**Background**
Gyms and schools want a plain flat weight bench for presses, rows and dumbbell work that one person can clear away after each session. We are a steel-tube fabricator with a small upholstery room, and we plan to build 4,000 a year.

**Goals**
- The bench carries a lifter and bar of 450 kg together, centred anywhere in the middle two thirds of the pad's length and on its centre line, without a permanent bend.
- The pad is 290 to 320 mm wide and its top 420 to 450 mm above the floor, as competition rules ask. It is at least 1,100 mm long.
- At the end where the lifter's feet go, nothing on the floor is wider than 200 mm.
- The bench stands firm on a slightly uneven floor with nothing to adjust, and does not creep during a set.
- One person moves it across the room, with no more than 150 N at the hand.
- It stores standing on end under a 1,400 mm shelf. Left free, it comes back upright from a 5 degree lean in any direction.

**Constraints**
- Mass is at most 30 kg.
- Width is at most 750 mm, to pass the doors of a store room.
- It is used indoors, on rubber or timber floors that must not be marked, and is exposed to sweat and cleaning fluid.
- Factory cost is at most 130 euros, materials and labour.
- Our finishing line takes steelwork up to 1,300 x 400 x 400 mm.
- One fitter assembles each bench alone.

The designer's answer:

**What the bench has to survive**

The 450 kg is 4,415 N. I size for 4,450 N. The worst place for bending is halfway between the legs, 15 mm behind the middle of the pad. The worst for either leg is a load at the end of the middle two thirds, which puts about nine tenths of it on that leg.

The bench has three other states: lifted at one end, rolling, and standing on end. It carries only its own weight in these, about 27.6 kg or 271 N, so they govern balance and clearances rather than strength.

**Three patches on the floor**

Two wide bases would give four feet, which rock on an uneven floor, and one of them would break the 200 mm limit at the lifter's feet. I use one post on a 195 mm square foot at the front and a 670 mm wide base at the rear. Three patches always sit down. A 160 mm foot would let about 770 N on a front corner of the pad tip the bench sideways. At 195 mm, still inside the 200 mm, that takes about 1,100 N.

The line from the front foot's edge to the end of the rear base passes more than 200 mm from the centre line at mid-length. The pad's edge is at 152.5 mm, so somebody sitting on the edge there is supported. Further forward the line closes in, which is the price of the narrow foot.

**A beam laid flat**

The posts stand 952 mm apart under one beam of 75 x 50 x 3 steel tube, 1,208 mm long. With the whole load at mid-span the moment is 4,450 x 952 / 4 = 1.06 million N mm. The section modulus is about 11,350 mm3, so the stress is 93 MPa. I want no more than half the 235 MPa yield in the beam. A 2 mm wall would reach about 130 MPa and loses.

On edge, the same tube would be stronger, but the pad would lie on 50 mm instead of 75 mm. Six 5 mm steel tabs, level with the beam's top, widen the seat further and hold the pad against roll.

Both posts are cut from the same tube, which helps the cost. The rear base is 75 x 75 x 3, since the wheel forks need a face at least 56 mm high and the flange on top is 75 mm wide.

**A frame that fits the finishing line**

A fully welded frame would be 582 mm wide and would not fit the line. I split it into four welded units: beam, front leg, rear leg and base. Each is powder coated after welding. One flange design, 142 x 75 x 6, serves all three joints.

Six M12 carriage bolts join the units. Tightened directly, they would pull the tube's thin walls together. Welded-in spacers would prevent that but add labour. Instead, a loose 20 mm square steel sleeve drops through a square hole in the near wall and stands on the far wall, 0.5 mm proud under the bolt's head. Its 191 mm2 yields at 45 kN. A torque of 70 N m gives about 70 / (0.2 x 0.012) = 29 kN. The sleeve's 14 mm bore also stops the bolt's 12 mm square neck from turning, so the fitter needs one spanner.

**Rolling without creeping**

Castors under the feet would let the bench creep. I hang two 70 mm wheels behind the rear base, 4 mm clear of the floor when the bench is level. Lifting the front tips the bench on the rear edge of its soles until the wheels touch at about 6 degrees; more lift raises the rubber feet. Lowering it puts the feet back down as the brake.

The centre of mass is about 554 mm from the rear end, the axles 55 mm and the handle 1,210 mm. The hand therefore carries 271 x (554 - 55) / (1,210 - 55) = 117 N. The handle is a bent 28 mm tube with a 70 mm hand gap. It ends 1.5 mm short of the bumper on the beam's front end, so it adds nothing to the stored height.

**Standing on end**

Standing on its wheels, the bench would roll away. The fork tips therefore carry rubber bumpers that reach 20 mm past the wheels. A rubber plug in the beam's rear end is the third support and keeps the pad's end 35 mm off the floor. The centre of mass lies just over 90 mm inside the nearest edge of that triangle, at 554 mm height, which allows a lean of about 9 degrees.

**The pad**

An 18 mm plywood board carries foam 40 mm thick at the middle, under vinyl-coated cloth. The finished pad is 1,184 x 305 x 60 mm and leaves the last 27 mm of the beam bare at the rear. If it ran 30 mm further there, about 1,400 N on its end would lift the bench's front; as it is, that takes about 2,150 N. Recesses 8 mm deep in the board clear the beam's bolt heads by 1.7 mm, so the board lies on the beam and not on the heads. Six M10 bolts come up through the tabs into tee nuts and end 1 mm below the board's top, where nobody feels them.

**Making it at 4,000 a year**

- **Tubes** are cut from stock with square ends, and their holes keep clear of the corner radii.
- **Tabs (24,000), flanges (12,000), forks and fork plates (8,000 each)** are numerous enough for press dies. Their holes are wider than the sheet is thick, except the tapped M5 holes, which are drilled.
- **The foot plate, beam end plate and handle cap** are laser cut, as 4,000 of each does not call for a die.
- **Front foot, foot covers and fork bumpers** are moulded rubber, with their hollows opening along the mould's pull or a side core.
- **The board** is routed in one set-up from its underside. The foam is sawn to section and its ends are routed.
- **The cover** is sewn from a top panel and two straight strips.

Wheels with bearings, the plug, tee nuts and all fasteners are bought. The wheels measure 38 mm over their bushes and the forks 39.5 mm inside. That play takes up the coating and the scatter of the bends.

**Order of assembly**

1. Weld and coat the four steel units.
2. Fit the plug, beam bumper, front foot and fork bumpers.
3. Bolt in the wheels, then push the foot covers onto the base.
4. Bolt the rear leg to the base, the beam to the rear leg and the front leg to the beam, at 70 N m.
5. Build the pad separately: tee nuts, foam, cover, staples, backing. Bolt it on last, with the beam's bare end at the rear, as its bolts would also fit the other way round.

**Check against the brief**

- **450 kg:** the beam meets it, at 93 MPa under 4,450 N against a yield of 235 MPa. The legs, flanges, rear base, welds and tabs are to be tested.
- **Pad width and height:** met, at 305 mm (290 to 320) and 437 mm (420 to 450). Coating and the stretched rear covers may raise the rear to about 438.5 mm, so the pad is not perfectly level.
- **Pad length:** met, at 1,184 mm where 1,100 is the least. That is short of a full 1,220 mm, which matters if a buyer wants a competition bench.
- **Foot room:** met, 195 mm of 200.
- **Uneven floor:** met by three patches. Creep is to be tested.
- **Force at the hand:** met, about 117 N of 150.
- **Storage:** met, 1,225 mm tall under a 1,400 mm shelf, and about 9 degrees of lean where 5 are asked.
- **Mass:** met, about 28 kg of 30: 20 of steel, 4 of board and 4 of the rest.
- **Width:** met, 670 mm of 750.
- **Unmarked floors:** only rubber and polyurethane touch them; marking is to be tested.
- **Sweat and cleaning fluid:** powder coat, zinc and vinyl face them; to be tested.
- **Finishing line:** met; the longest unit is 1,211 mm of 1,300, and none is over 400 mm across.
- **One fitter:** every frame bolt tightens with one spanner. A trial build is to confirm it.
- **Cost:** not costed, so the 130 euros are unproven; materials and labour have to be added up before release. Shared tube and flanges, loose sleeves and bought wheels serve it.

Three weak spots remain. A load above about 271 x 461 / 58 = 2,150 N on the very edge of the pad's rear end lifts the front; ending the pad 58 mm sooner there, at 1,126 mm long, would cure that. One above about 271 x 238 / 59 = 1,100 N on a front corner of the pad tips the bench sideways over its narrow foot; a test with a heavy lifter and dumbbells must show whether the pad's front corners have to be cut rounder too. On end, the bench must not be leaned on: a sideways push of about 271 x 90 / 1,225 = 20 N at its top starts to tip it. A catch on the store-room wall must hold it by the handle; its strength is to be worked out, and its price counts toward the 130 euros.

The catch is not in the model that follows. It, the pad's rear end and the pad's front corners must be settled before release.

design.py (build123d, millimetres) builds the pieces and their assembly, and ends with product, the parts list, where each made piece names the folder of its shop programs. Its other words: bodies: what moves as one, the first standing still; joins: how the copies of a body hold; joints: a tree, each at 0 in the pose drawn; order: each copy with the way it comes from, and how far; show: about six seconds of the product at work; carries: the load of its use; yearly: how many are made in a year; spec: the ratings, loads, sizes and flows of such a product.

FILE: design.py
"""Single-post flat weight bench, stored on end: z runs along the beam, +x toward the pad, x = 0 is the beam's top."""
from build123d import *


# Frame
TUBE, TUBE_FLAT, WALL, TUBE_R = 75, 50, 3, 4
PLATE, SHEET, CORNER_R = 6, 3, 5
BEAM_L = 1208
BASE_L = 582  # its ends lie in the foot covers
HEIGHT = 377  # from the soles to the beam's top
POST_PITCH = 952
FLANGE_L, BOLT_PITCH, BOLT_HOLE = 142, 110, 13  # clearance for M12
SLEEVE, SLEEVE_HOLE, SLEEVE_PROUD = 20, 20.5, 0.5  # square tube whose bore takes the neck of an ISO 8678 M12 bolt
VENT = 10  # vents the closed tubes while they are welded
TAB_L, TAB_W, TAB_T, TAB_R, TAB_HOLE_AT, TAB_PITCH = 62, 40, 5, 3, 40, 452
TAB_HOLE = 12  # coarse clearance for M10, as the tabs are welded on
HANDLE_D, HANDLE_RISE, HANDLE_L, HANDLE_AT = 28, 84, 147, 65
HANDLE_R = 42  # one and a half diameters
HANDLE_CHAMFER = 1  # takes the weld of the disc that lies on the tube's end

# Front foot
FOOT, FOOT_R, FOOT_SOLE, FOOT_EDGE_R = 195, 10, 9, 1.5  # at most 200 wide, for the lifter's feet
FOOT_PLATE = 185
GRID, GRID_PITCH, POCKET, POCKET_DEEP = 11, 16.5, 9.5, 4
FOOT_SCREW_PITCH, FOOT_BORE, FOOT_LAND = 141, 18, 24
FOOT_SCREW, FOOT_SCREW_L, FOOT_HOLE = 5, 10, 7.7
COLLAR_BORE, COLLAR_D, COLLAR_L, FOOT_SQUEEZE = 5.3, 8, 3, 0.4  # each screw tightens on a steel collar
DIMPLE, DIMPLE_DEEP = 14, 2

# Rear foot covers
BOOT_WALL, BOOT_SOLE, BOOT_LIP, BOOT_LIP_T = 3, 11, 5, 7
BOOT_L, BOOT_TOP_L = 110, 72
BOOT_ON, BOOT_GRIP = 66, 1  # length over the tube up to a square shoulder, and stretch on each side
BOOT_DRAFT, BOOT_LEAD = 0.5, 1  # degrees on the core, and the mouth's lead-in
TOE_CELLS, TOE_RIB = 4, 5  # ribs between the toe's cells carry its slanted wall
RIBS, RIB_PITCH, RIB_H, RIB_TIP, RIB_ROOT = 13, 7, 2, 2.5, 5.5

# Forks, wheels and bumpers
TRACK, FORK_H, FORK_SET_IN, BEND_R = 368, 56, 1, 3
FORK_PLAY = 1.5  # the wheel's end play, which takes up the coat and the bends' scatter
FORK_TIP, FORK_SLOPE, FORK_PLATE_T = 38, 17, 5
AXLE, AXLE_L, AXLE_HOLE, AXLE_DOWN, AXLE_FROM_TIP = 8, 60, 9, 46, 42
WHEEL_D, WHEEL_W, TYRE_R, RIM_D, BOSS_D, HUB_WALL = 70, 22, 6.5, 56, 27, 3
BEARING_D, BEARING_W, BEARING_PLAY = 22, 7, 0.1  # the wheel's own two 608 bearings
BUSH_D, BUSH_BORE, HUB_L = 12, 8.1, 38  # its own spacer bushes, and its length over them
BEAM_BUMPER_T, FORK_BUMPER_T, BUMPER_R = 6, 8, 3
BUMPER_SCREW_PITCH, BUMPER_BORE, BUMPER_COLLAR_L = 22, 16, 2  # screwed on like the front foot
PLUG_HEAD = 8  # the third foot in storage, which keeps the pad's end off the floor
PLUG_DEEP, PLUG_SKIN, PLUG_RIB = 20, 4, 2
PLUG_GRIP = 1  # by which its rubber ribs are larger than the tube's bore

# Pad
PAD_L, PAD_W, PAD_T, PAD_R, CROWN_R = 1184, 305, 60, 30, 2000
PAD_AHEAD = 15  # from the beam's middle to the pad's, as the pad stops short at the rear
TOP_EDGE_R, LOW_EDGE_R, LOW_SEAM, TOP_SEAM = 13, 6, 13, 43
STITCH_IN, SKIRT_STITCH, STITCH_W, STITCH_DEEP = 4, 8, 1, 0.25
VINYL, ALLOWANCE, END_LAP, HEM, BACKING_IN = 1, 8, 12, 25, 9
NOTCHES, FIRST_NOTCH, NOTCH_GAP = 4, 8.8, 0.8  # in each corner of the hem: how many, degrees to the first, and their width once folded
BOARD_T, REBATE, TEE_HOLE, RECESS_D, RECESS_DEEP = 18, 28, 12, 30, 8
STAPLE_IN, STAPLE_PITCH, STAPLES_ALONG, STAPLES_ACROSS = 13, 19, 59, 13
PLEAT_STAPLE_IN = 16  # one more lies along each pleat of the corners

# Fasteners
FRAME_BOLT, BEAM_BOLT_L, BASE_BOLT_L = 12, 80, 100
PAD_BOLT, PAD_BOLT_L, PAD_BOLT_FLATS, PAD_BOLT_HEAD = 10, 25, 16, 6.4
WASHER = {5: (5.3, 15, 1), 8: (8.4, 16, 1.6), 10: (10.5, 20, 2), 12: (13, 24, 2.5)}  # bore, outside, thickness
LOCK_NUT = {8: (13, 5.5, 8), 12: (19, 8, 12)}  # DIN 985: across flats, hexagon's height, whole height
BUTTON = {5: (9.5, 2.75, 3), 8: (14, 4.4, 5)}  # head, its height, socket
CUP_D, CUP_H, CUP_NECK, CUP_THREAD = 26, 6.8, 4, 30  # ISO 8678 M12, with its highest head
TEE_FLANGE, TEE_T, TEE_H = 26, 1.6, 13
STAPLE_CROWN, STAPLE_LEG, STAPLE_T, STAPLE_W = 12.8, 10, 0.65, 0.95

# Places that follow from the sizes
SIDES = (-1, 1)
MID_Z = PLUG_HEAD + BEAM_L / 2
FRONT_Z, REAR_Z = MID_Z + POST_PITCH / 2, MID_Z - POST_PITCH / 2
POST_X = -TUBE_FLAT - PLATE
BASE_X = -HEIGHT + BOOT_SOLE + TUBE / 2
FRONT_POST_L = HEIGHT + POST_X - FOOT_SOLE - PLATE
REAR_POST_L = POST_X - PLATE - BASE_X - TUBE / 2
FORK_X, FORK_Z = BASE_X + TUBE / 2 - FORK_SET_IN, FORK_BUMPER_T + FORK_PLATE_T
FORK_L = REAR_Z - TUBE / 2 - FORK_Z
AXLE_X, AXLE_Z = FORK_X - AXLE_DOWN, FORK_Z + AXLE_FROM_TIP
BOLT_PAIR = [side * BOLT_PITCH / 2 for side in SIDES]
BEAM_BOLTS = [side * POST_PITCH / 2 + step for side in SIDES for step in BOLT_PAIR]
TAB_ROWS = [PAD_AHEAD + step for step in (-TAB_PITCH, 0, TAB_PITCH)]  # from the pad's middle
PAD_BOLTS = [(row, side * (TUBE / 2 + TAB_HOLE_AT)) for side in SIDES for row in TAB_ROWS]
FOOT_SCREWS = [(a * FOOT_SCREW_PITCH / 2, b * FOOT_SCREW_PITCH / 2) for a in SIDES for b in SIDES]
BUMPER_SCREWS = [(0, side * BUMPER_SCREW_PITCH / 2) for side in SIDES]
FORK_W = HUB_L + FORK_PLAY + 2 * SHEET
FOOT_BORE_DEEP = FOOT_SOLE - COLLAR_L - FOOT_SQUEEZE
CAP_D = HANDLE_D - 2 * HANDLE_CHAMFER
PANEL_IN = 3 * VINYL  # the band's turned edges stand so far proud of top and skirt
CORE_IN, BOARD_TOP = PANEL_IN + VINYL, VINYL + BOARD_T
CORNER_X, CORNER_Y = PAD_L / 2 - PAD_R, PAD_W / 2 - PAD_R
PAD_CORNERS = [(Vector(a * CORNER_X, b * CORNER_Y), start) for a, b, start in ((-1, 1, 90), (1, 1, 0), (1, -1, 270), (-1, -1, 180))]  # centre, first angle
NOTCH_STEP = (90 - 2 * FIRST_NOTCH) / (NOTCHES - 1)
HEM_NOTCHES = [Pos(corner) * Rot(0, 0, start + 90 - FIRST_NOTCH - k * NOTCH_STEP) for corner, start in PAD_CORNERS for k in range(NOTCHES)]
BAND_X, BAND_Y, BAND_R, BAND_STEP = (PAD_L - VINYL) / 2, (PAD_W - VINYL) / 2, PAD_R + PANEL_IN, 1.1 * VINYL
BAND_PATH = [(BAND_STEP - BAND_X, -END_LAP), (BAND_STEP - BAND_X, END_LAP / 4), (-BAND_X, END_LAP),  # one end steps in behind the other
             (-BAND_X, BAND_Y), (BAND_X, BAND_Y), (BAND_X, -BAND_Y), (-BAND_X, -BAND_Y), (-BAND_X, 0)]
ON, UNDER = (Align.CENTER, Align.CENTER, Align.MIN), (Align.CENTER, Align.CENTER, Align.MAX)


def tube(w, h, length):
    with BuildPart() as part:
        with BuildSketch():
            RectangleRounded(w, h, TUBE_R)
            RectangleRounded(w - 2 * WALL, h - 2 * WALL, TUBE_R - WALL, mode=Mode.SUBTRACT)
        extrude(amount=length)
    return part.part


def bolted_tube(depth, length, bolts):
    """A tube about its middle, with bolt holes in its -x wall and square ones for the sleeves in its +x wall."""
    with BuildPart() as part:
        with Locations((0, 0, -length / 2)):
            add(tube(depth, TUBE, length))
        with BuildSketch(Plane.YZ):
            with Locations([(0, z) for z in bolts]):
                Circle(BOLT_HOLE / 2)
        extrude(amount=-depth, mode=Mode.SUBTRACT)
        with BuildSketch(Plane.YZ):
            with Locations([(0, z) for z in bolts]):
                RectangleRounded(SLEEVE_HOLE, SLEEVE_HOLE, TUBE_R)
        extrude(amount=depth, mode=Mode.SUBTRACT)
    return part.part


def make_beam():
    return bolted_tube(TUBE_FLAT, BEAM_L, BEAM_BOLTS)


def make_base_tube():
    return bolted_tube(TUBE, BASE_L, BOLT_PAIR)


def make_sleeve(depth):
    """Drops in under a bolt's head, keeps the bolt from turning, and clamps the tube's far wall to the flange."""
    return tube(SLEEVE, SLEEVE, depth - WALL + SLEEVE_PROUD)


def make_rear_post():
    return tube(TUBE, TUBE_FLAT, REAR_POST_L)


def make_front_post():
    with BuildPart() as post:
        add(tube(TUBE, TUBE_FLAT, FRONT_POST_L))
        with Locations(Plane.YZ.offset(TUBE / 2) * Pos(0, HANDLE_AT)):
            Hole(VENT / 2, 2 * WALL)  # under the handle
    return post.part


def make_flange():
    with BuildPart() as flange:
        with BuildSketch():
            RectangleRounded(FLANGE_L, TUBE, CORNER_R)
            with Locations([(x, 0) for x in BOLT_PAIR]):
                Circle(BOLT_HOLE / 2, mode=Mode.SUBTRACT)
            Circle(VENT / 2, mode=Mode.SUBTRACT)
        extrude(amount=PLATE)
    return flange.part


def make_tab():
    with BuildPart() as tab:
        with BuildSketch():
            RectangleRounded(TAB_L, TAB_W, TAB_R, align=(Align.MIN, Align.CENTER))
            with Locations((TAB_HOLE_AT, 0)):
                Circle(TAB_HOLE / 2, mode=Mode.SUBTRACT)
        extrude(amount=TAB_T)
    return tab.part


def make_foot_plate():
    with BuildPart() as plate:
        with BuildSketch():
            RectangleRounded(FOOT_PLATE, FOOT_PLATE, CORNER_R)
            with Locations(FOOT_SCREWS):
                Circle(FOOT_SCREW / 2, mode=Mode.SUBTRACT)  # tapped M5
        extrude(amount=PLATE)
    return plate.part


def make_handle():
    with BuildPart() as handle:
        with BuildLine(Plane.XZ) as path:
            FilletPolyline((0, 0), (0, HANDLE_RISE), (-HANDLE_L, HANDLE_RISE), radius=HANDLE_R)
        with BuildSketch():
            Circle(HANDLE_D / 2)
            Circle(HANDLE_D / 2 - WALL, mode=Mode.SUBTRACT)
        sweep(path=path.line)
        chamfer([end.outer_wire().edge() for end in handle.faces().filter_by(GeomType.PLANE)], HANDLE_CHAMFER)
    return handle.part


def make_handle_cap():
    with BuildPart() as cap:
        Cylinder(CAP_D / 2, SHEET, align=ON)
    return cap.part


def make_fork():
    """A channel along x from its tip; the web lies on z = 0."""
    with BuildPart() as fork:
        with BuildSketch(Plane.YZ) as section:
            Rectangle(FORK_W, FORK_H, align=(Align.CENTER, Align.MIN))
            fillet(section.vertices().group_by(Axis.Y)[0], BEND_R + SHEET)
            with Locations((0, SHEET)):
                RectangleRounded(FORK_W - 2 * SHEET, 2 * FORK_H, BEND_R, align=(Align.CENTER, Align.MIN), mode=Mode.SUBTRACT)
        extrude(amount=FORK_L)
        with BuildSketch(Plane.XZ):
            Polygon((0, FORK_TIP), (FORK_SLOPE, FORK_H), (0, FORK_H), align=None)
            with Locations((AXLE_FROM_TIP, AXLE_DOWN)):
                Circle(AXLE_HOLE / 2)
        extrude(amount=FORK_W, both=True, mode=Mode.SUBTRACT)
    return fork.part


def slab(w, h, t):
    with BuildPart() as part:
        with BuildSketch():
            RectangleRounded(w, h, BUMPER_R)
        extrude(amount=t)
    return part.part


def make_beam_plate():
    return slab(TUBE_FLAT, TUBE, SHEET)


def make_beam_bumper():
    return slab(TUBE_FLAT, TUBE, BEAM_BUMPER_T)


def make_fork_plate():
    with BuildPart() as plate:
        add(slab(FORK_TIP, FORK_W, FORK_PLATE_T))
        with Locations(BUMPER_SCREWS):
            Hole(FOOT_SCREW / 2)  # tapped M5
    return plate.part


def make_fork_bumper():
    """The sole lies on z = 0, with the screws sunk in it."""
    with BuildPart() as pad:
        add(slab(FORK_TIP, FORK_W, FORK_BUMPER_T))
        fillet(pad.edges().group_by(Axis.Z)[0], FOOT_EDGE_R)
        with Locations(BUMPER_SCREWS):
            Cylinder(BUMPER_BORE / 2, FORK_BUMPER_T - BUMPER_COLLAR_L - FOOT_SQUEEZE, align=ON, mode=Mode.SUBTRACT)
            Hole(FOOT_HOLE / 2)
    return pad.part


def make_front_foot():
    """The sole lies on z = 0; the rim stands round the foot plate."""
    with BuildPart() as foot:
        with BuildSketch():
            RectangleRounded(FOOT, FOOT, FOOT_R)
        extrude(amount=FOOT_SOLE + PLATE)
        fillet(foot.edges().group_by(Axis.Z)[0], FOOT_EDGE_R)
        with BuildSketch(Plane.XY.offset(FOOT_SOLE)):
            RectangleRounded(FOOT_PLATE, FOOT_PLATE, CORNER_R)
        extrude(amount=PLATE, mode=Mode.SUBTRACT)
        with BuildSketch():
            with GridLocations(GRID_PITCH, GRID_PITCH, GRID, GRID):
                Rectangle(POCKET, POCKET)
            with Locations((0, 0), *FOOT_SCREWS):
                Circle(FOOT_LAND / 2, mode=Mode.SUBTRACT)
        extrude(amount=POCKET_DEEP, mode=Mode.SUBTRACT)
        Cylinder(DIMPLE / 2, DIMPLE_DEEP, align=ON, mode=Mode.SUBTRACT)
        with Locations(FOOT_SCREWS):
            Cylinder(FOOT_BORE / 2, FOOT_BORE_DEEP, align=ON, mode=Mode.SUBTRACT)
            Cylinder(FOOT_HOLE / 2, FOOT_SOLE, align=ON, mode=Mode.SUBTRACT)
    return foot.part


def boot_end(inset):
    """The foot cover's slanted end, or a plane parallel to it further in."""
    top = Vector(TUBE / 2 + BOOT_WALL, 0, BOOT_TOP_L)
    low = Vector(RIB_H + BOOT_LIP_T - BOOT_SOLE - TUBE / 2, 0, BOOT_L - BOOT_LIP)
    return Plane(top, z_dir=(top - low).cross(Vector(0, 1, 0))).offset(-inset)


def boot_room():
    """The tube's seat, and the cells of the toe beyond its shoulder."""
    seat, toe = TUBE - 2 * BOOT_GRIP, TUBE - 2 * (WALL + BOOT_GRIP)
    pitch = (toe + TOE_RIB) / TOE_CELLS
    with BuildPart() as room:
        with BuildSketch(), GridLocations(0, pitch, 1, TOE_CELLS):
            RectangleRounded(toe, pitch - TOE_RIB, BOOT_GRIP)
        extrude(amount=BOOT_L)
        split(bisect_by=boot_end(TOE_RIB), keep=Keep.BOTTOM)
        with BuildSketch(Plane.XY.offset(BOOT_ON)):
            RectangleRounded(seat, seat, TUBE_R - BOOT_GRIP)
        extrude(amount=-BOOT_ON, taper=-BOOT_DRAFT)
        with BuildSketch():
            RectangleRounded(seat + 2 * (BOOT_GRIP + BOOT_LEAD), seat + 2 * (BOOT_GRIP + BOOT_LEAD), TUBE_R + BOOT_LEAD)
        with BuildSketch(Plane.XY.offset(4 * BOOT_LEAD)):
            RectangleRounded(seat, seat, TUBE_R - BOOT_GRIP)
        loft()
    return room.part


def make_foot_cover():
    """Its mouth lies on z = 0 and its sole faces -x."""
    side, floor = TUBE + 2 * BOOT_WALL, -TUBE / 2 - BOOT_SOLE
    with BuildPart() as boot:
        with BuildSketch():
            RectangleRounded(side, side, BOOT_WALL)
        extrude(amount=BOOT_L)
        split(bisect_by=boot_end(0), keep=Keep.BOTTOM)
        with BuildSketch():
            with Locations((floor + RIB_H, 0)):
                RectangleRounded(BOOT_LIP_T, side + 2 * BOOT_LIP, 1, align=(Align.MIN, Align.CENTER))
            with Locations((floor + RIB_H / 2, 0)), GridLocations(0, RIB_PITCH, 1, RIBS):
                Polygon((-RIB_H / 2, -RIB_TIP / 2), (RIB_H, -RIB_ROOT / 2), (RIB_H, RIB_ROOT / 2), (-RIB_H / 2, RIB_TIP / 2), align=None)
        extrude(amount=BOOT_L)
        with Locations(Plane.YZ.offset(floor) * Pos(0, BOOT_L / 2)):
            Cylinder(DIMPLE / 2, DIMPLE_DEEP, align=ON, mode=Mode.SUBTRACT)
        add(boot_room(), mode=Mode.SUBTRACT)
    return boot.part


def pad_block(inset, z0, z1, low_r=0, top_r=0):
    """The pad's outline, set in by inset, from z0 to z1; a rounded top is crowned across the pad."""
    with BuildPart() as block:
        with BuildSketch(Plane.XY.offset(z0)):
            RectangleRounded(PAD_L - 2 * inset, PAD_W - 2 * inset, max(PAD_R - inset, CORNER_R))
        extrude(amount=PAD_T if top_r else z1 - z0)
        if low_r:
            fillet(block.edges().group_by(Axis.Z)[0], low_r)
        if top_r:
            with Locations((0, 0, PAD_T - CROWN_R)):
                Cylinder(CROWN_R + z1 - PAD_T, 2 * PAD_L, rotation=(0, 90, 0), mode=Mode.INTERSECT)
            fillet(block.faces().sort_by(Axis.Z)[-1].edges(), top_r)
    return block.part


def make_board():
    with BuildPart() as board:
        add(pad_block(CORE_IN, 2 * VINYL, BOARD_TOP, low_r=LOW_EDGE_R - VINYL))
        add(pad_block(REBATE, VINYL, 2 * VINYL))  # the cover's hem lies in the rebate round this
        with Locations(PAD_BOLTS):
            Cylinder(TEE_HOLE / 2, BOARD_TOP, align=ON, mode=Mode.SUBTRACT)
        with Locations([(PAD_AHEAD + x, 0, VINYL) for x in BEAM_BOLTS]):
            Cylinder(RECESS_D / 2, RECESS_DEEP, align=ON, mode=Mode.SUBTRACT)  # room for the bolt heads on the beam
    return board.part


def make_foam():
    return pad_block(CORE_IN, BOARD_TOP, PAD_T - VINYL, top_r=TOP_EDGE_R - VINYL)


def make_cover_top():
    """A flat panel, pulled over the foam; its allowance lies behind the band."""
    with BuildPart() as top:
        add(pad_block(PANEL_IN, TOP_SEAM - ALLOWANCE, PAD_T, top_r=TOP_EDGE_R))
        add(make_foam(), mode=Mode.SUBTRACT)
    return top.part


def make_cover_band():
    """The boxing strip: its ends lap, and both edges are turned in and top-stitched onto top and skirt."""
    high, middle = TOP_SEAM - LOW_SEAM, (TOP_SEAM + LOW_SEAM) / 2
    with BuildSketch() as section:
        with Locations((middle, VINYL)):
            SlotOverall(high, PANEL_IN)
            SlotOverall(high - 2 * VINYL, VINYL, mode=Mode.SUBTRACT)
            Rectangle(high - 2 * ALLOWANCE, PANEL_IN, align=(Align.CENTER, Align.MIN), mode=Mode.SUBTRACT)
    with BuildPart() as band:
        with BuildSketch(Plane.XY.offset(middle)):
            with BuildLine() as path:
                FilletPolyline(BAND_PATH, radius=BAND_R)
            trace(line_width=VINYL)
        extrude(amount=(high - PANEL_IN) / 2, both=True)
        for run in path.edges().filter_by(GeomType.LINE).filter_by(lambda edge: edge.length > 2 * END_LAP):  # the turnings are clipped away at the corners
            across = Plane(run @ 0, x_dir=(0, 0, 1), z_dir=run % 0)
            extrude(across * section.face(), run.length, dir=across.z_dir)
            with BuildSketch(across), Locations((LOW_SEAM + STITCH_IN, -VINYL / 2), (TOP_SEAM - STITCH_IN, -VINYL / 2)):
                Rectangle(STITCH_W, 2 * STITCH_DEEP)
            extrude(amount=run.length, mode=Mode.SUBTRACT)
    return band.part


def make_cover_skirt():
    """A straight strip behind the band's lower edge, folded under the board; its ends butt under a staple."""
    with BuildPart() as skirt:
        add(pad_block(PANEL_IN, VINYL, LOW_SEAM + ALLOWANCE, low_r=LOW_EDGE_R))
        add(pad_block(CORE_IN, 2 * VINYL, TOP_SEAM, low_r=LOW_EDGE_R - VINYL), mode=Mode.SUBTRACT)
        add(pad_block(HEM, 0, BOARD_TOP), mode=Mode.SUBTRACT)
        with BuildSketch(Plane.XY.offset(SKIRT_STITCH)):
            RectangleRounded(PAD_L, PAD_W, PAD_R)
            offset(amount=-PANEL_IN - STITCH_DEEP, mode=Mode.SUBTRACT)
        extrude(amount=STITCH_W, mode=Mode.SUBTRACT)
        with Locations(HEM_NOTCHES):  # they take the fullness out of the corners' pleats
            Box(PAD_R, NOTCH_GAP, VINYL + LOW_EDGE_R, align=(Align.MIN, Align.CENTER, Align.MIN), mode=Mode.SUBTRACT)
    return skirt.part


def make_backing():
    with BuildPart() as backing:
        add(pad_block(BACKING_IN, 0, VINYL))
        with Locations(PAD_BOLTS):
            Hole(TEE_HOLE / 2)
        with Locations([(PAD_AHEAD + x, 0) for x in BEAM_BOLTS]):
            Hole(RECESS_D / 2)
    return backing.part


# Bought parts
def ring(bore, outside, height):
    with BuildPart() as part:
        Cylinder(outside / 2, height, align=ON)
        Hole(bore / 2)
    return part.part


def hexagon(flats, height):
    with BuildPart() as part:
        Cylinder(flats / 3**0.5, height, align=ON)
        chamfer(part.edges().filter_by(GeomType.CIRCLE), flats / 15)
        with BuildSketch():
            RegularPolygon(flats / 2, 6, major_radius=False)
        extrude(amount=height, mode=Mode.INTERSECT)
    return part.part


def make_washer(d):
    return ring(*WASHER[d])


def make_lock_nut(d):
    flats, body, height = LOCK_NUT[d]
    with BuildPart() as nut:
        add(hexagon(flats, body))
        Cylinder(0.47 * flats, height, align=ON)
        fillet(nut.edges().sort_by(Axis.Z)[-1], d / 10)
        Hole(d / 2)
    return nut.part

def make_button_screw(d, length):
    head, height, socket = BUTTON[d]
    with BuildPart() as screw:
        with BuildSketch(Plane.XZ):
            with BuildLine():
                Polyline((0.6 * socket, height), (0, height), (0, -length), (d / 2, -length), (d / 2, 0), (head / 2, 0), (head / 2, 0.15 * height))
                RadiusArc((head / 2, 0.15 * height), (0.6 * socket, height), -0.6 * head)
            make_face()
        revolve()
        with BuildSketch(Plane.XY.offset(height)):
            RegularPolygon(socket / 2, 6, major_radius=False)
        extrude(amount=-0.6 * height, mode=Mode.SUBTRACT)
    return screw.part


def make_pad_bolt():
    with BuildPart() as bolt:
        add(hexagon(PAD_BOLT_FLATS, PAD_BOLT_HEAD))
        Cylinder(PAD_BOLT / 2, PAD_BOLT_L, align=UNDER)
    return bolt.part


def make_carriage_bolt(length):
    dome = (CUP_D**2 / 4 + CUP_H**2) / (2 * CUP_H)
    with BuildPart() as bolt:
        with Locations((0, 0, CUP_H - dome)):
            Sphere(dome)
        split(bisect_by=Plane.XY, keep=Keep.TOP)
        Box(FRAME_BOLT, FRAME_BOLT, CUP_NECK, align=UNDER)
        Cylinder(FRAME_BOLT / 2, length, align=UNDER)
        chamfer(bolt.edges().sort_by(Axis.Z)[0], 1)
    return bolt.part

def make_tee_nut():
    with BuildPart() as nut:
        Cylinder(TEE_FLANGE / 2, TEE_T, align=ON)
        Cylinder(TEE_HOLE / 2, TEE_H - TEE_T, align=UNDER)
        Hole(PAD_BOLT / 2)
    return nut.part


def make_staple():
    with BuildPart() as staple:
        with Locations((0, 0, STAPLE_T)):
            Box(STAPLE_CROWN, STAPLE_W, STAPLE_LEG, align=UNDER)
        Box(STAPLE_CROWN - 2 * STAPLE_T, STAPLE_W, STAPLE_LEG, align=UNDER, mode=Mode.SUBTRACT)
    return staple.part


def make_wheel_bearings(play=0):
    """With play: the room that they take in the hub."""
    with BuildPart() as bearings:
        Cylinder(BUSH_D / 2 + play, HUB_L)
        with Locations([(0, 0, side * (WHEEL_W - BEARING_W) / 2) for side in SIDES]):
            Cylinder(BEARING_D / 2 + play, BEARING_W + 2 * play)
        if not play:
            Hole(BUSH_BORE / 2)
    return bearings.part


def make_hub():
    with BuildPart() as hub:
        Cylinder(RIM_D / 2, WHEEL_W)
        Hole(RIM_D / 2 - HUB_WALL)
        Cylinder(RIM_D / 2, HUB_WALL)
        Cylinder(BOSS_D / 2, WHEEL_W)
        add(make_wheel_bearings(BEARING_PLAY), mode=Mode.SUBTRACT)
    return hub.part


def make_tyre():
    with BuildPart() as tyre:
        Cylinder(WHEEL_D / 2, WHEEL_W)
        fillet(tyre.edges().filter_by(GeomType.CIRCLE), TYRE_R)
        Hole(RIM_D / 2)
    return tyre.part


def make_plug():
    """Its head lies under z = 0; four ribs grip the tube's bore."""
    with BuildPart() as plug:
        with BuildSketch():
            RectangleRounded(TUBE_FLAT, TUBE, TUBE_R)
        extrude(amount=-PLUG_HEAD)
        fillet(plug.edges().group_by(Axis.Z)[0], BUMPER_R)
        w, h = TUBE_FLAT - 2 * WALL, TUBE - 2 * WALL
        with BuildSketch(*[Plane.XY.offset(PLUG_DEEP * k / 5) for k in range(1, 5)]):
            RectangleRounded(w + PLUG_GRIP, h + PLUG_GRIP, TUBE_R - WALL)
        extrude(amount=PLUG_RIB)
        Box(w - 2 * PLUG_RIB, h - 2 * PLUG_RIB, PLUG_DEEP, align=ON)
        Box(w - 2 * (PLUG_RIB + PLUG_SKIN), h - 2 * (PLUG_RIB + PLUG_SKIN), PLUG_DEEP, align=ON, mode=Mode.SUBTRACT)
    return plug.part


if __name__ == "__main__":
    UP, DOWN, FLIP = Rot(0, 90, 0), Rot(0, -90, 0), Rot(180, 0, 0)  # z toward the pad, z toward the soles, z reversed
    beam_top = Pos(-TUBE_FLAT / 2, 0, PLUG_HEAD + BEAM_L)
    handle = Pos(POST_X - HANDLE_AT, 0, FRONT_Z + TUBE / 2)
    foot = Pos(-HEIGHT, 0, FRONT_Z) * UP
    foot_screws = [foot * Pos(x, y, FOOT_SOLE - COLLAR_L) * FLIP for x, y in FOOT_SCREWS]
    base_top = Pos(BASE_X + TUBE / 2, 0, REAR_Z) * UP
    tips = [Pos(FORK_X - FORK_TIP / 2, side * TRACK / 2, 0) for side in SIDES]
    bumper_screws = [tip * Pos(x, y, FORK_BUMPER_T - BUMPER_COLLAR_L) * FLIP for tip in tips for x, y in BUMPER_SCREWS]
    axles = [Pos(AXLE_X, side * TRACK / 2, AXLE_Z) * Rot(90, 0, 0) for side in SIDES]
    beam_heads = [Pos(SLEEVE_PROUD, 0, MID_Z + z) * UP for z in BEAM_BOLTS]
    base_heads = [Pos(BASE_X - TUBE / 2 - SLEEVE_PROUD, y, REAR_Z) * DOWN for y in BOLT_PAIR]
    nut_seats = [Pos(POST_X, 0, MID_Z + z) * DOWN for z in BEAM_BOLTS] + [base_top * Pos(0, y, PLATE) for y in BOLT_PAIR]
    pad = Pos(0, 0, MID_Z + PAD_AHEAD) * UP
    pad_seats = [pad * Pos(x, y, -TAB_T) * FLIP for x, y in PAD_BOLTS]
    staples = [*GridLocations(STAPLE_PITCH, PAD_W - 2 * STAPLE_IN, STAPLES_ALONG, 2),
               *[place * Rot(0, 0, 90) for place in GridLocations(PAD_L - 2 * STAPLE_IN, STAPLE_PITCH, 2, STAPLES_ACROSS)],
               *[notch * Rot(0, 0, NOTCH_STEP / 2) * Pos(PAD_R - PLEAT_STAPLE_IN, 0) for k, notch in enumerate(HEM_NOTCHES) if k % NOTCHES]]
    tab, flange, fork, boot, staple = make_tab(), make_flange(), make_fork(), make_foot_cover(), make_staple()
    assembly = Compound(children=[
        Pos(-TUBE_FLAT / 2, 0, MID_Z) * make_beam(),  # Beam-1
        *[pad * Pos(x, side * TUBE / 2, -TAB_T) * Rot(0, 0, side * 90) * tab for side in SIDES for x in TAB_ROWS],  # Tab
        beam_top * make_beam_plate(),  # Beam plate-1
        beam_top * Pos(0, 0, SHEET) * make_beam_bumper(),  # Beam bumper-1
        Pos(-TUBE_FLAT / 2, 0, PLUG_HEAD) * make_plug(),  # Plug-1
        Pos(POST_X, 0, FRONT_Z) * DOWN * make_front_post(),  # Front post-1
        Pos(POST_X, 0, REAR_Z) * DOWN * make_rear_post(),  # Rear post-1
        Pos(POST_X, 0, FRONT_Z) * UP * flange,  # Flange-1
        Pos(POST_X, 0, REAR_Z) * UP * flange,  # Flange-2
        base_top * Rot(0, 0, 90) * flange,  # Flange-3
        handle * make_handle(),  # Handle-1
        handle * Pos(-HANDLE_L, 0, HANDLE_RISE) * DOWN * make_handle_cap(),  # Handle cap-1
        foot * Pos(0, 0, FOOT_SOLE) * make_foot_plate(),  # Foot plate-1
        foot * make_front_foot(),  # Front foot-1
        *[place * FLIP * ring(COLLAR_BORE, COLLAR_D, COLLAR_L) for place in foot_screws],  # Foot collar
        *[place * make_washer(FOOT_SCREW) for place in foot_screws],  # Foot washer
        *[place * Pos(0, 0, WASHER[FOOT_SCREW][2]) * make_button_screw(FOOT_SCREW, FOOT_SCREW_L) for place in foot_screws],  # Foot screw
        Pos(BASE_X, 0, REAR_Z) * Rot(90, 0, 180) * make_base_tube(),  # Base tube-1
        *[Pos(BASE_X, side * (BASE_L / 2 - BOOT_ON), REAR_Z) * Rot(-side * 90, 0, 0) * boot for side in SIDES],  # Foot cover
        *[Pos(FORK_X, side * TRACK / 2, FORK_Z) * DOWN * fork for side in SIDES],  # Fork
        *[tip * Pos(0, 0, FORK_BUMPER_T) * make_fork_plate() for tip in tips],  # Fork plate
        *[tip * make_fork_bumper() for tip in tips],  # Fork bumper
        *[place * FLIP * ring(COLLAR_BORE, COLLAR_D, BUMPER_COLLAR_L) for place in bumper_screws],  # Bumper collar
        *[place * make_washer(FOOT_SCREW) for place in bumper_screws],  # Bumper washer
        *[place * Pos(0, 0, WASHER[FOOT_SCREW][2]) * make_button_screw(FOOT_SCREW, FOOT_SCREW_L) for place in bumper_screws],  # Bumper screw
        *[axle * make_hub() for axle in axles],  # Hub
        *[axle * make_tyre() for axle in axles],  # Tyre
        *[axle * make_wheel_bearings() for axle in axles],  # Wheel bearings
        *[axle * turn * Pos(0, 0, FORK_W / 2) * make_washer(AXLE) for axle in axles for turn in (Location(), FLIP)],  # Axle washer
        *[axle * Pos(0, 0, FORK_W / 2 + WASHER[AXLE][2]) * make_button_screw(AXLE, AXLE_L) for axle in axles],  # Axle bolt
        *[axle * FLIP * Pos(0, 0, FORK_W / 2 + WASHER[AXLE][2]) * make_lock_nut(AXLE) for axle in axles],  # Axle nut
        *[head * FLIP * make_sleeve(TUBE_FLAT) for head in beam_heads],  # Beam sleeve
        *[head * FLIP * make_sleeve(TUBE) for head in base_heads],  # Base sleeve
        *[head * make_carriage_bolt(BEAM_BOLT_L) for head in beam_heads],  # Beam bolt
        *[head * make_carriage_bolt(BASE_BOLT_L) for head in base_heads],  # Base bolt
        *[seat * make_washer(FRAME_BOLT) for seat in nut_seats],  # Frame washer
        *[seat * Pos(0, 0, WASHER[FRAME_BOLT][2]) * Rot(0, 0, 90) * make_lock_nut(FRAME_BOLT) for seat in nut_seats],  # Frame nut
        pad * make_board(),  # Board-1
        *[pad * Pos(x, y, BOARD_TOP) * make_tee_nut() for x, y in PAD_BOLTS],  # Tee nut
        pad * make_foam(),  # Foam-1
        pad * make_cover_top(),  # Cover top-1
        pad * make_cover_band(),  # Cover band-1
        pad * make_cover_skirt(),  # Cover skirt-1
        *[pad * place * Pos(0, 0, VINYL + STAPLE_T / 2) * FLIP * staple for place in staples],  # Staple
        pad * make_backing(),  # Backing-1
        *[seat * make_washer(PAD_BOLT) for seat in pad_seats],  # Pad washer
        *[seat * Pos(0, 0, WASHER[PAD_BOLT][2]) * make_pad_bolt() for seat in pad_seats],  # Pad bolt
    ])


def made(folder, material="mild steel S235", finish="#d42a28 paint", **more):
    return {"folder": folder, "material": material, "finish": finish, **more}


def carriage_bolt(length, grams):
    return {"bought": f"carriage bolt M12 x {length}, ISO 8678, class 8.8, zinc plated", "material": "zinc steel", "finish": "zinc steel", "grams": grams,
            "threads": [{"male": True, "d": FRAME_BOLT, "pitch": 1.75, "from": [0, 0, -length], "to": [0, 0, CUP_THREAD - length]}]}


def lock_nut(d, pitch, grams):
    return {"bought": f"nylon-insert lock nut M{d}, DIN 985, class 8, zinc plated", "material": "zinc steel", "finish": "zinc steel", "grams": grams,
            "threads": [{"male": False, "d": d, "pitch": pitch, "from": [0, 0, 0], "to": [0, 0, LOCK_NUT[d][2]]}]}


def collar(length, grams):
    return {"bought": f"round spacer M5 x {length}, bore {COLLAR_BORE}, outside {COLLAR_D}, steel", "material": "zinc steel", "finish": "zinc steel", "grams": grams}


def wheel(material, finish, grams):
    return {"bought": f"polyurethane wheel {WHEEL_D} x {WHEEL_W}, bore {AXLE}, hub {HUB_L} long, ball-bearing, nylon centre, 40 kg", "material": material, "finish": finish, "grams": grams}


def copies(name, first, last):
    return [f"{name}-{k}" for k in range(first, last + 1)]


def put(names, way=None, travel=30):
    step = {"put": [names] if isinstance(names, str) else names}
    return {**step, "from": way, "travel": travel} if way else step


def wheel_steps(k):
    """Bolts wheel k into its fork; the lock nut is run up only until the washers touch."""
    return [put([f"Hub-{k}", f"Tyre-{k}", f"Wheel bearings-{k}"], SOLES, 80),
            put(f"Axle washer-{2 * k - 1}", NEAR), put(f"Axle bolt-{k}", NEAR, 70), put(f"Axle washer-{2 * k}", FAR), put(f"Axle nut-{k}", FAR)]


PAD, SOLES, NEAR, FAR, FRONT, REAR = [1, 0, 0], [-1, 0, 0], [0, -1, 0], [0, 1, 0], [0, 0, 1], [0, 0, -1]
STAPLES = 2 * (STAPLES_ALONG + STAPLES_ACROSS) + 4 * (NOTCHES - 1)
M5_SCREW = {"bought": f"ISO7380 M5x{FOOT_SCREW_L}", "finish": "zinc steel"}
M5_WASHER = {"bought": "large or penny washer ISO7093 M5, 15 x 1, zinc steel", "material": "zinc steel", "finish": "zinc steel", "grams": 1.2}
RATED = 4450  # newtons on the pad

product = {
    "name": "Single-post flat weight bench",
    "yearly": 4000,
    "pieces": {
        "Beam": made("beam"), "Tab": made("tab"), "Beam plate": made("beam_plate"),
        "Front post": made("front_post"), "Rear post": made("rear_post"), "Flange": made("flange"),
        "Handle": made("handle"), "Handle cap": made("handle_cap"), "Foot plate": made("foot_plate"),
        "Base tube": made("base_tube"), "Fork": made("fork"), "Fork plate": made("fork_plate"),
        "Beam sleeve": made("beam_sleeve", finish="zinc steel"), "Base sleeve": made("base_sleeve", finish="zinc steel"),
        "Front foot": made("front_foot", "rubber", "black rubber"),
        "Foot cover": made("foot_cover", "rubber", "black rubber"),
        "Beam bumper": made("beam_bumper", "rubber", "black rubber"),
        "Fork bumper": made("fork_bumper", "rubber", "black rubber"),
        "Board": made("board", "plywood", "plywood"),
        "Foam": made("foam", "foam", "grey foam"),
        "Cover top": made("cover_top", "fabric", "#1e1e20 plastic"),
        "Cover band": made("cover_band", "fabric", "#1e1e20 plastic"),
        "Cover skirt": made("cover_skirt", "fabric", "#1e1e20 plastic"),
        "Backing": made("backing", "fabric", "#1e1e20 plastic"),
        "Plug": {"bought": "ribbed rubber foot plug for tube 75 x 50 x 3", "material": "rubber", "finish": "black rubber", "grams": 58},
        "Hub": wheel("PA6", "black plastic", 22), "Tyre": wheel("polyurethane", "black plastic", 33), "Wheel bearings": wheel("bearing steel", "steel", 36),
        "Axle bolt": {"bought": f"ISO7380 M8x{AXLE_L}", "finish": "zinc steel"}, "Axle washer": {"bought": "ISO7089 M8"}, "Axle nut": lock_nut(AXLE, 1.25, 5),
        # The M5 screws and pad bolts are bought with a locking patch on the thread, which their names leave out
        "Foot screw": M5_SCREW, "Foot washer": M5_WASHER, "Foot collar": collar(COLLAR_L, 0.7),
        "Bumper screw": M5_SCREW, "Bumper washer": M5_WASHER, "Bumper collar": collar(BUMPER_COLLAR_L, 0.45),
        "Pad bolt": {"bought": f"ISO4017 M10x{PAD_BOLT_L}"}, "Pad washer": {"bought": "ISO7089 M10"},
        "Beam bolt": carriage_bolt(BEAM_BOLT_L, 80), "Base bolt": carriage_bolt(BASE_BOLT_L, 95),
        "Frame washer": {"bought": "ISO7089 M12"}, "Frame nut": lock_nut(FRAME_BOLT, 1.75, 17),
        "Tee nut": {"bought": "tee nut M10 x 13, four prongs, steel", "material": "mild steel", "finish": "zinc steel", "grams": 9.3,
                    "threads": [{"male": False, "d": PAD_BOLT, "pitch": 1.5, "from": [0, 0, TEE_T - TEE_H], "to": [0, 0, TEE_T]}]},
        "Staple": {"bought": "staple 80/10, crown 12.8 x leg 10, upholstery", "material": "zinc steel", "finish": "zinc steel", "grams": 0.15},
    },
    "bodies": {"frame": ["Beam-1"], **{f"wheel {k}": [f"Hub-{k}", f"Tyre-{k}"] for k in (1, 2)}},
    "joins": [
        # All welds are MIG, with beads of 3 that stay undrawn
        *[[name, "Beam-1", "weld"] for name in [*copies("Tab", 1, 6), "Beam plate-1"]],
        *[[name, "Front post-1", "weld"] for name in ("Flange-1", "Foot plate-1", "Handle-1")],
        ["Handle cap-1", "Handle-1", "weld"], ["Flange-2", "Rear post-1", "weld"], ["Flange-3", "Rear post-1", "weld"],
        # Welds are ground flush where the pad seats, and on the handle's cap.
        ["Plug-1", "Beam-1", "press"], ["Beam bumper-1", "Beam plate-1", "glue"],  # this bumper is self-adhesive, and never bears the bench
        *[join for k in (1, 2) for join in (
            [f"Fork-{k}", "Base tube-1", "weld"], [f"Fork plate-{k}", f"Fork-{k}", "weld"], [f"Foot cover-{k}", "Base tube-1", "press"])],
        *[[name, "Board-1", "press"] for name in copies("Tee nut", 1, 6)],  # driven in, and held by their prongs
        ["Foam-1", "Board-1", "glue"], ["Backing-1", "Board-1", "glue"], ["Backing-1", "Cover skirt-1", "glue"],
        ["Cover top-1", "Cover band-1", "sew"], ["Cover skirt-1", "Cover band-1", "sew"],
    ],
    "joints": [{"name": f"roll {k}", "type": "hinge", "on": "frame", "moves": f"wheel {k}", "at": [AXLE_X, side * TRACK / 2, AXLE_Z], "axis": FAR}
               for k, side in enumerate(SIDES, 1)],
    "order": [
        # Each welded unit is powder coated before rubber, plastic or bolts go onto it.
        {"group": "beam", "steps": [put("Beam-1"), put(copies("Tab", 1, 3), NEAR), put(copies("Tab", 4, 6), FAR), put("Beam plate-1", FRONT),
                                    put("Beam bumper-1", FRONT), put("Plug-1", REAR)]},
        {"group": "front leg", "steps": [put("Front post-1"), put("Flange-1", PAD), put("Foot plate-1", SOLES), put("Handle-1", FRONT), put("Handle cap-1", SOLES),
                                         put("Front foot-1", SOLES), *[put(copies(name, 1, 4), SOLES) for name in ("Foot collar", "Foot washer", "Foot screw")]]},
        {"group": "rear leg", "steps": [put("Rear post-1"), put("Flange-2", PAD), put("Flange-3", SOLES)]},
        {"group": "cover", "steps": [put("Cover band-1"), put("Cover top-1", PAD), put("Cover skirt-1", SOLES)]},
        {"group": "pad", "steps": [put("Board-1"), put(copies("Tee nut", 1, 6), PAD), put("Foam-1", PAD, 50), put("@cover", PAD, 90),
                                   put(copies("Staple", 1, STAPLES), SOLES), put("Backing-1", SOLES)]},
        put("Base tube-1"), put(copies("Fork", 1, 2), REAR), put(copies("Fork plate", 1, 2), REAR), put(copies("Fork bumper", 1, 2), REAR),
        *[put(copies(name, 1, 4), REAR) for name in ("Bumper collar", "Bumper washer", "Bumper screw")],
        *wheel_steps(1), *wheel_steps(2),
        put("Foot cover-1", NEAR, 90), put("Foot cover-2", FAR, 90),
        # The frame nuts are tightened to 70 N m.
        put("@rear leg", PAD), put(copies("Base sleeve", 1, 2), SOLES, 80), put(copies("Base bolt", 1, 2), SOLES, 110),
        put(copies("Frame washer", 5, 6), PAD), put(copies("Frame nut", 5, 6), PAD),
        put("@beam", PAD), put(copies("Beam sleeve", 1, 4), PAD, 60), put(copies("Beam bolt", 1, 2), PAD, 90),
        put(copies("Frame washer", 1, 2), SOLES), put(copies("Frame nut", 1, 2), SOLES),
        put("@front leg", SOLES), put(copies("Beam bolt", 3, 4), PAD, 90), put(copies("Frame washer", 3, 4), SOLES), put(copies("Frame nut", 3, 4), SOLES),
        put("@pad", PAD), put(copies("Pad washer", 1, 6), SOLES), put(copies("Pad bolt", 1, 6), SOLES),
    ],
    "show": [{"move": {"roll 1": 720, "roll 2": 720}, "seconds": 3}, {"move": {"roll 1": 0, "roll 2": 0}, "seconds": 3}],
    # The load is borne with the bench down on its soles, the floor pushing back on them; stored on end it bears none
    "carries": [{"on": ["Cover top-1"], "newtons": RATED, "way": SOLES}],
    "spec": {"size": [437, 670, 1225], "grams": 27600,
             "loads": [{"on": "Cover top-1", "newtons": RATED, "way": SOLES, "at": [PAD_T, 0, MID_Z]}]},
}
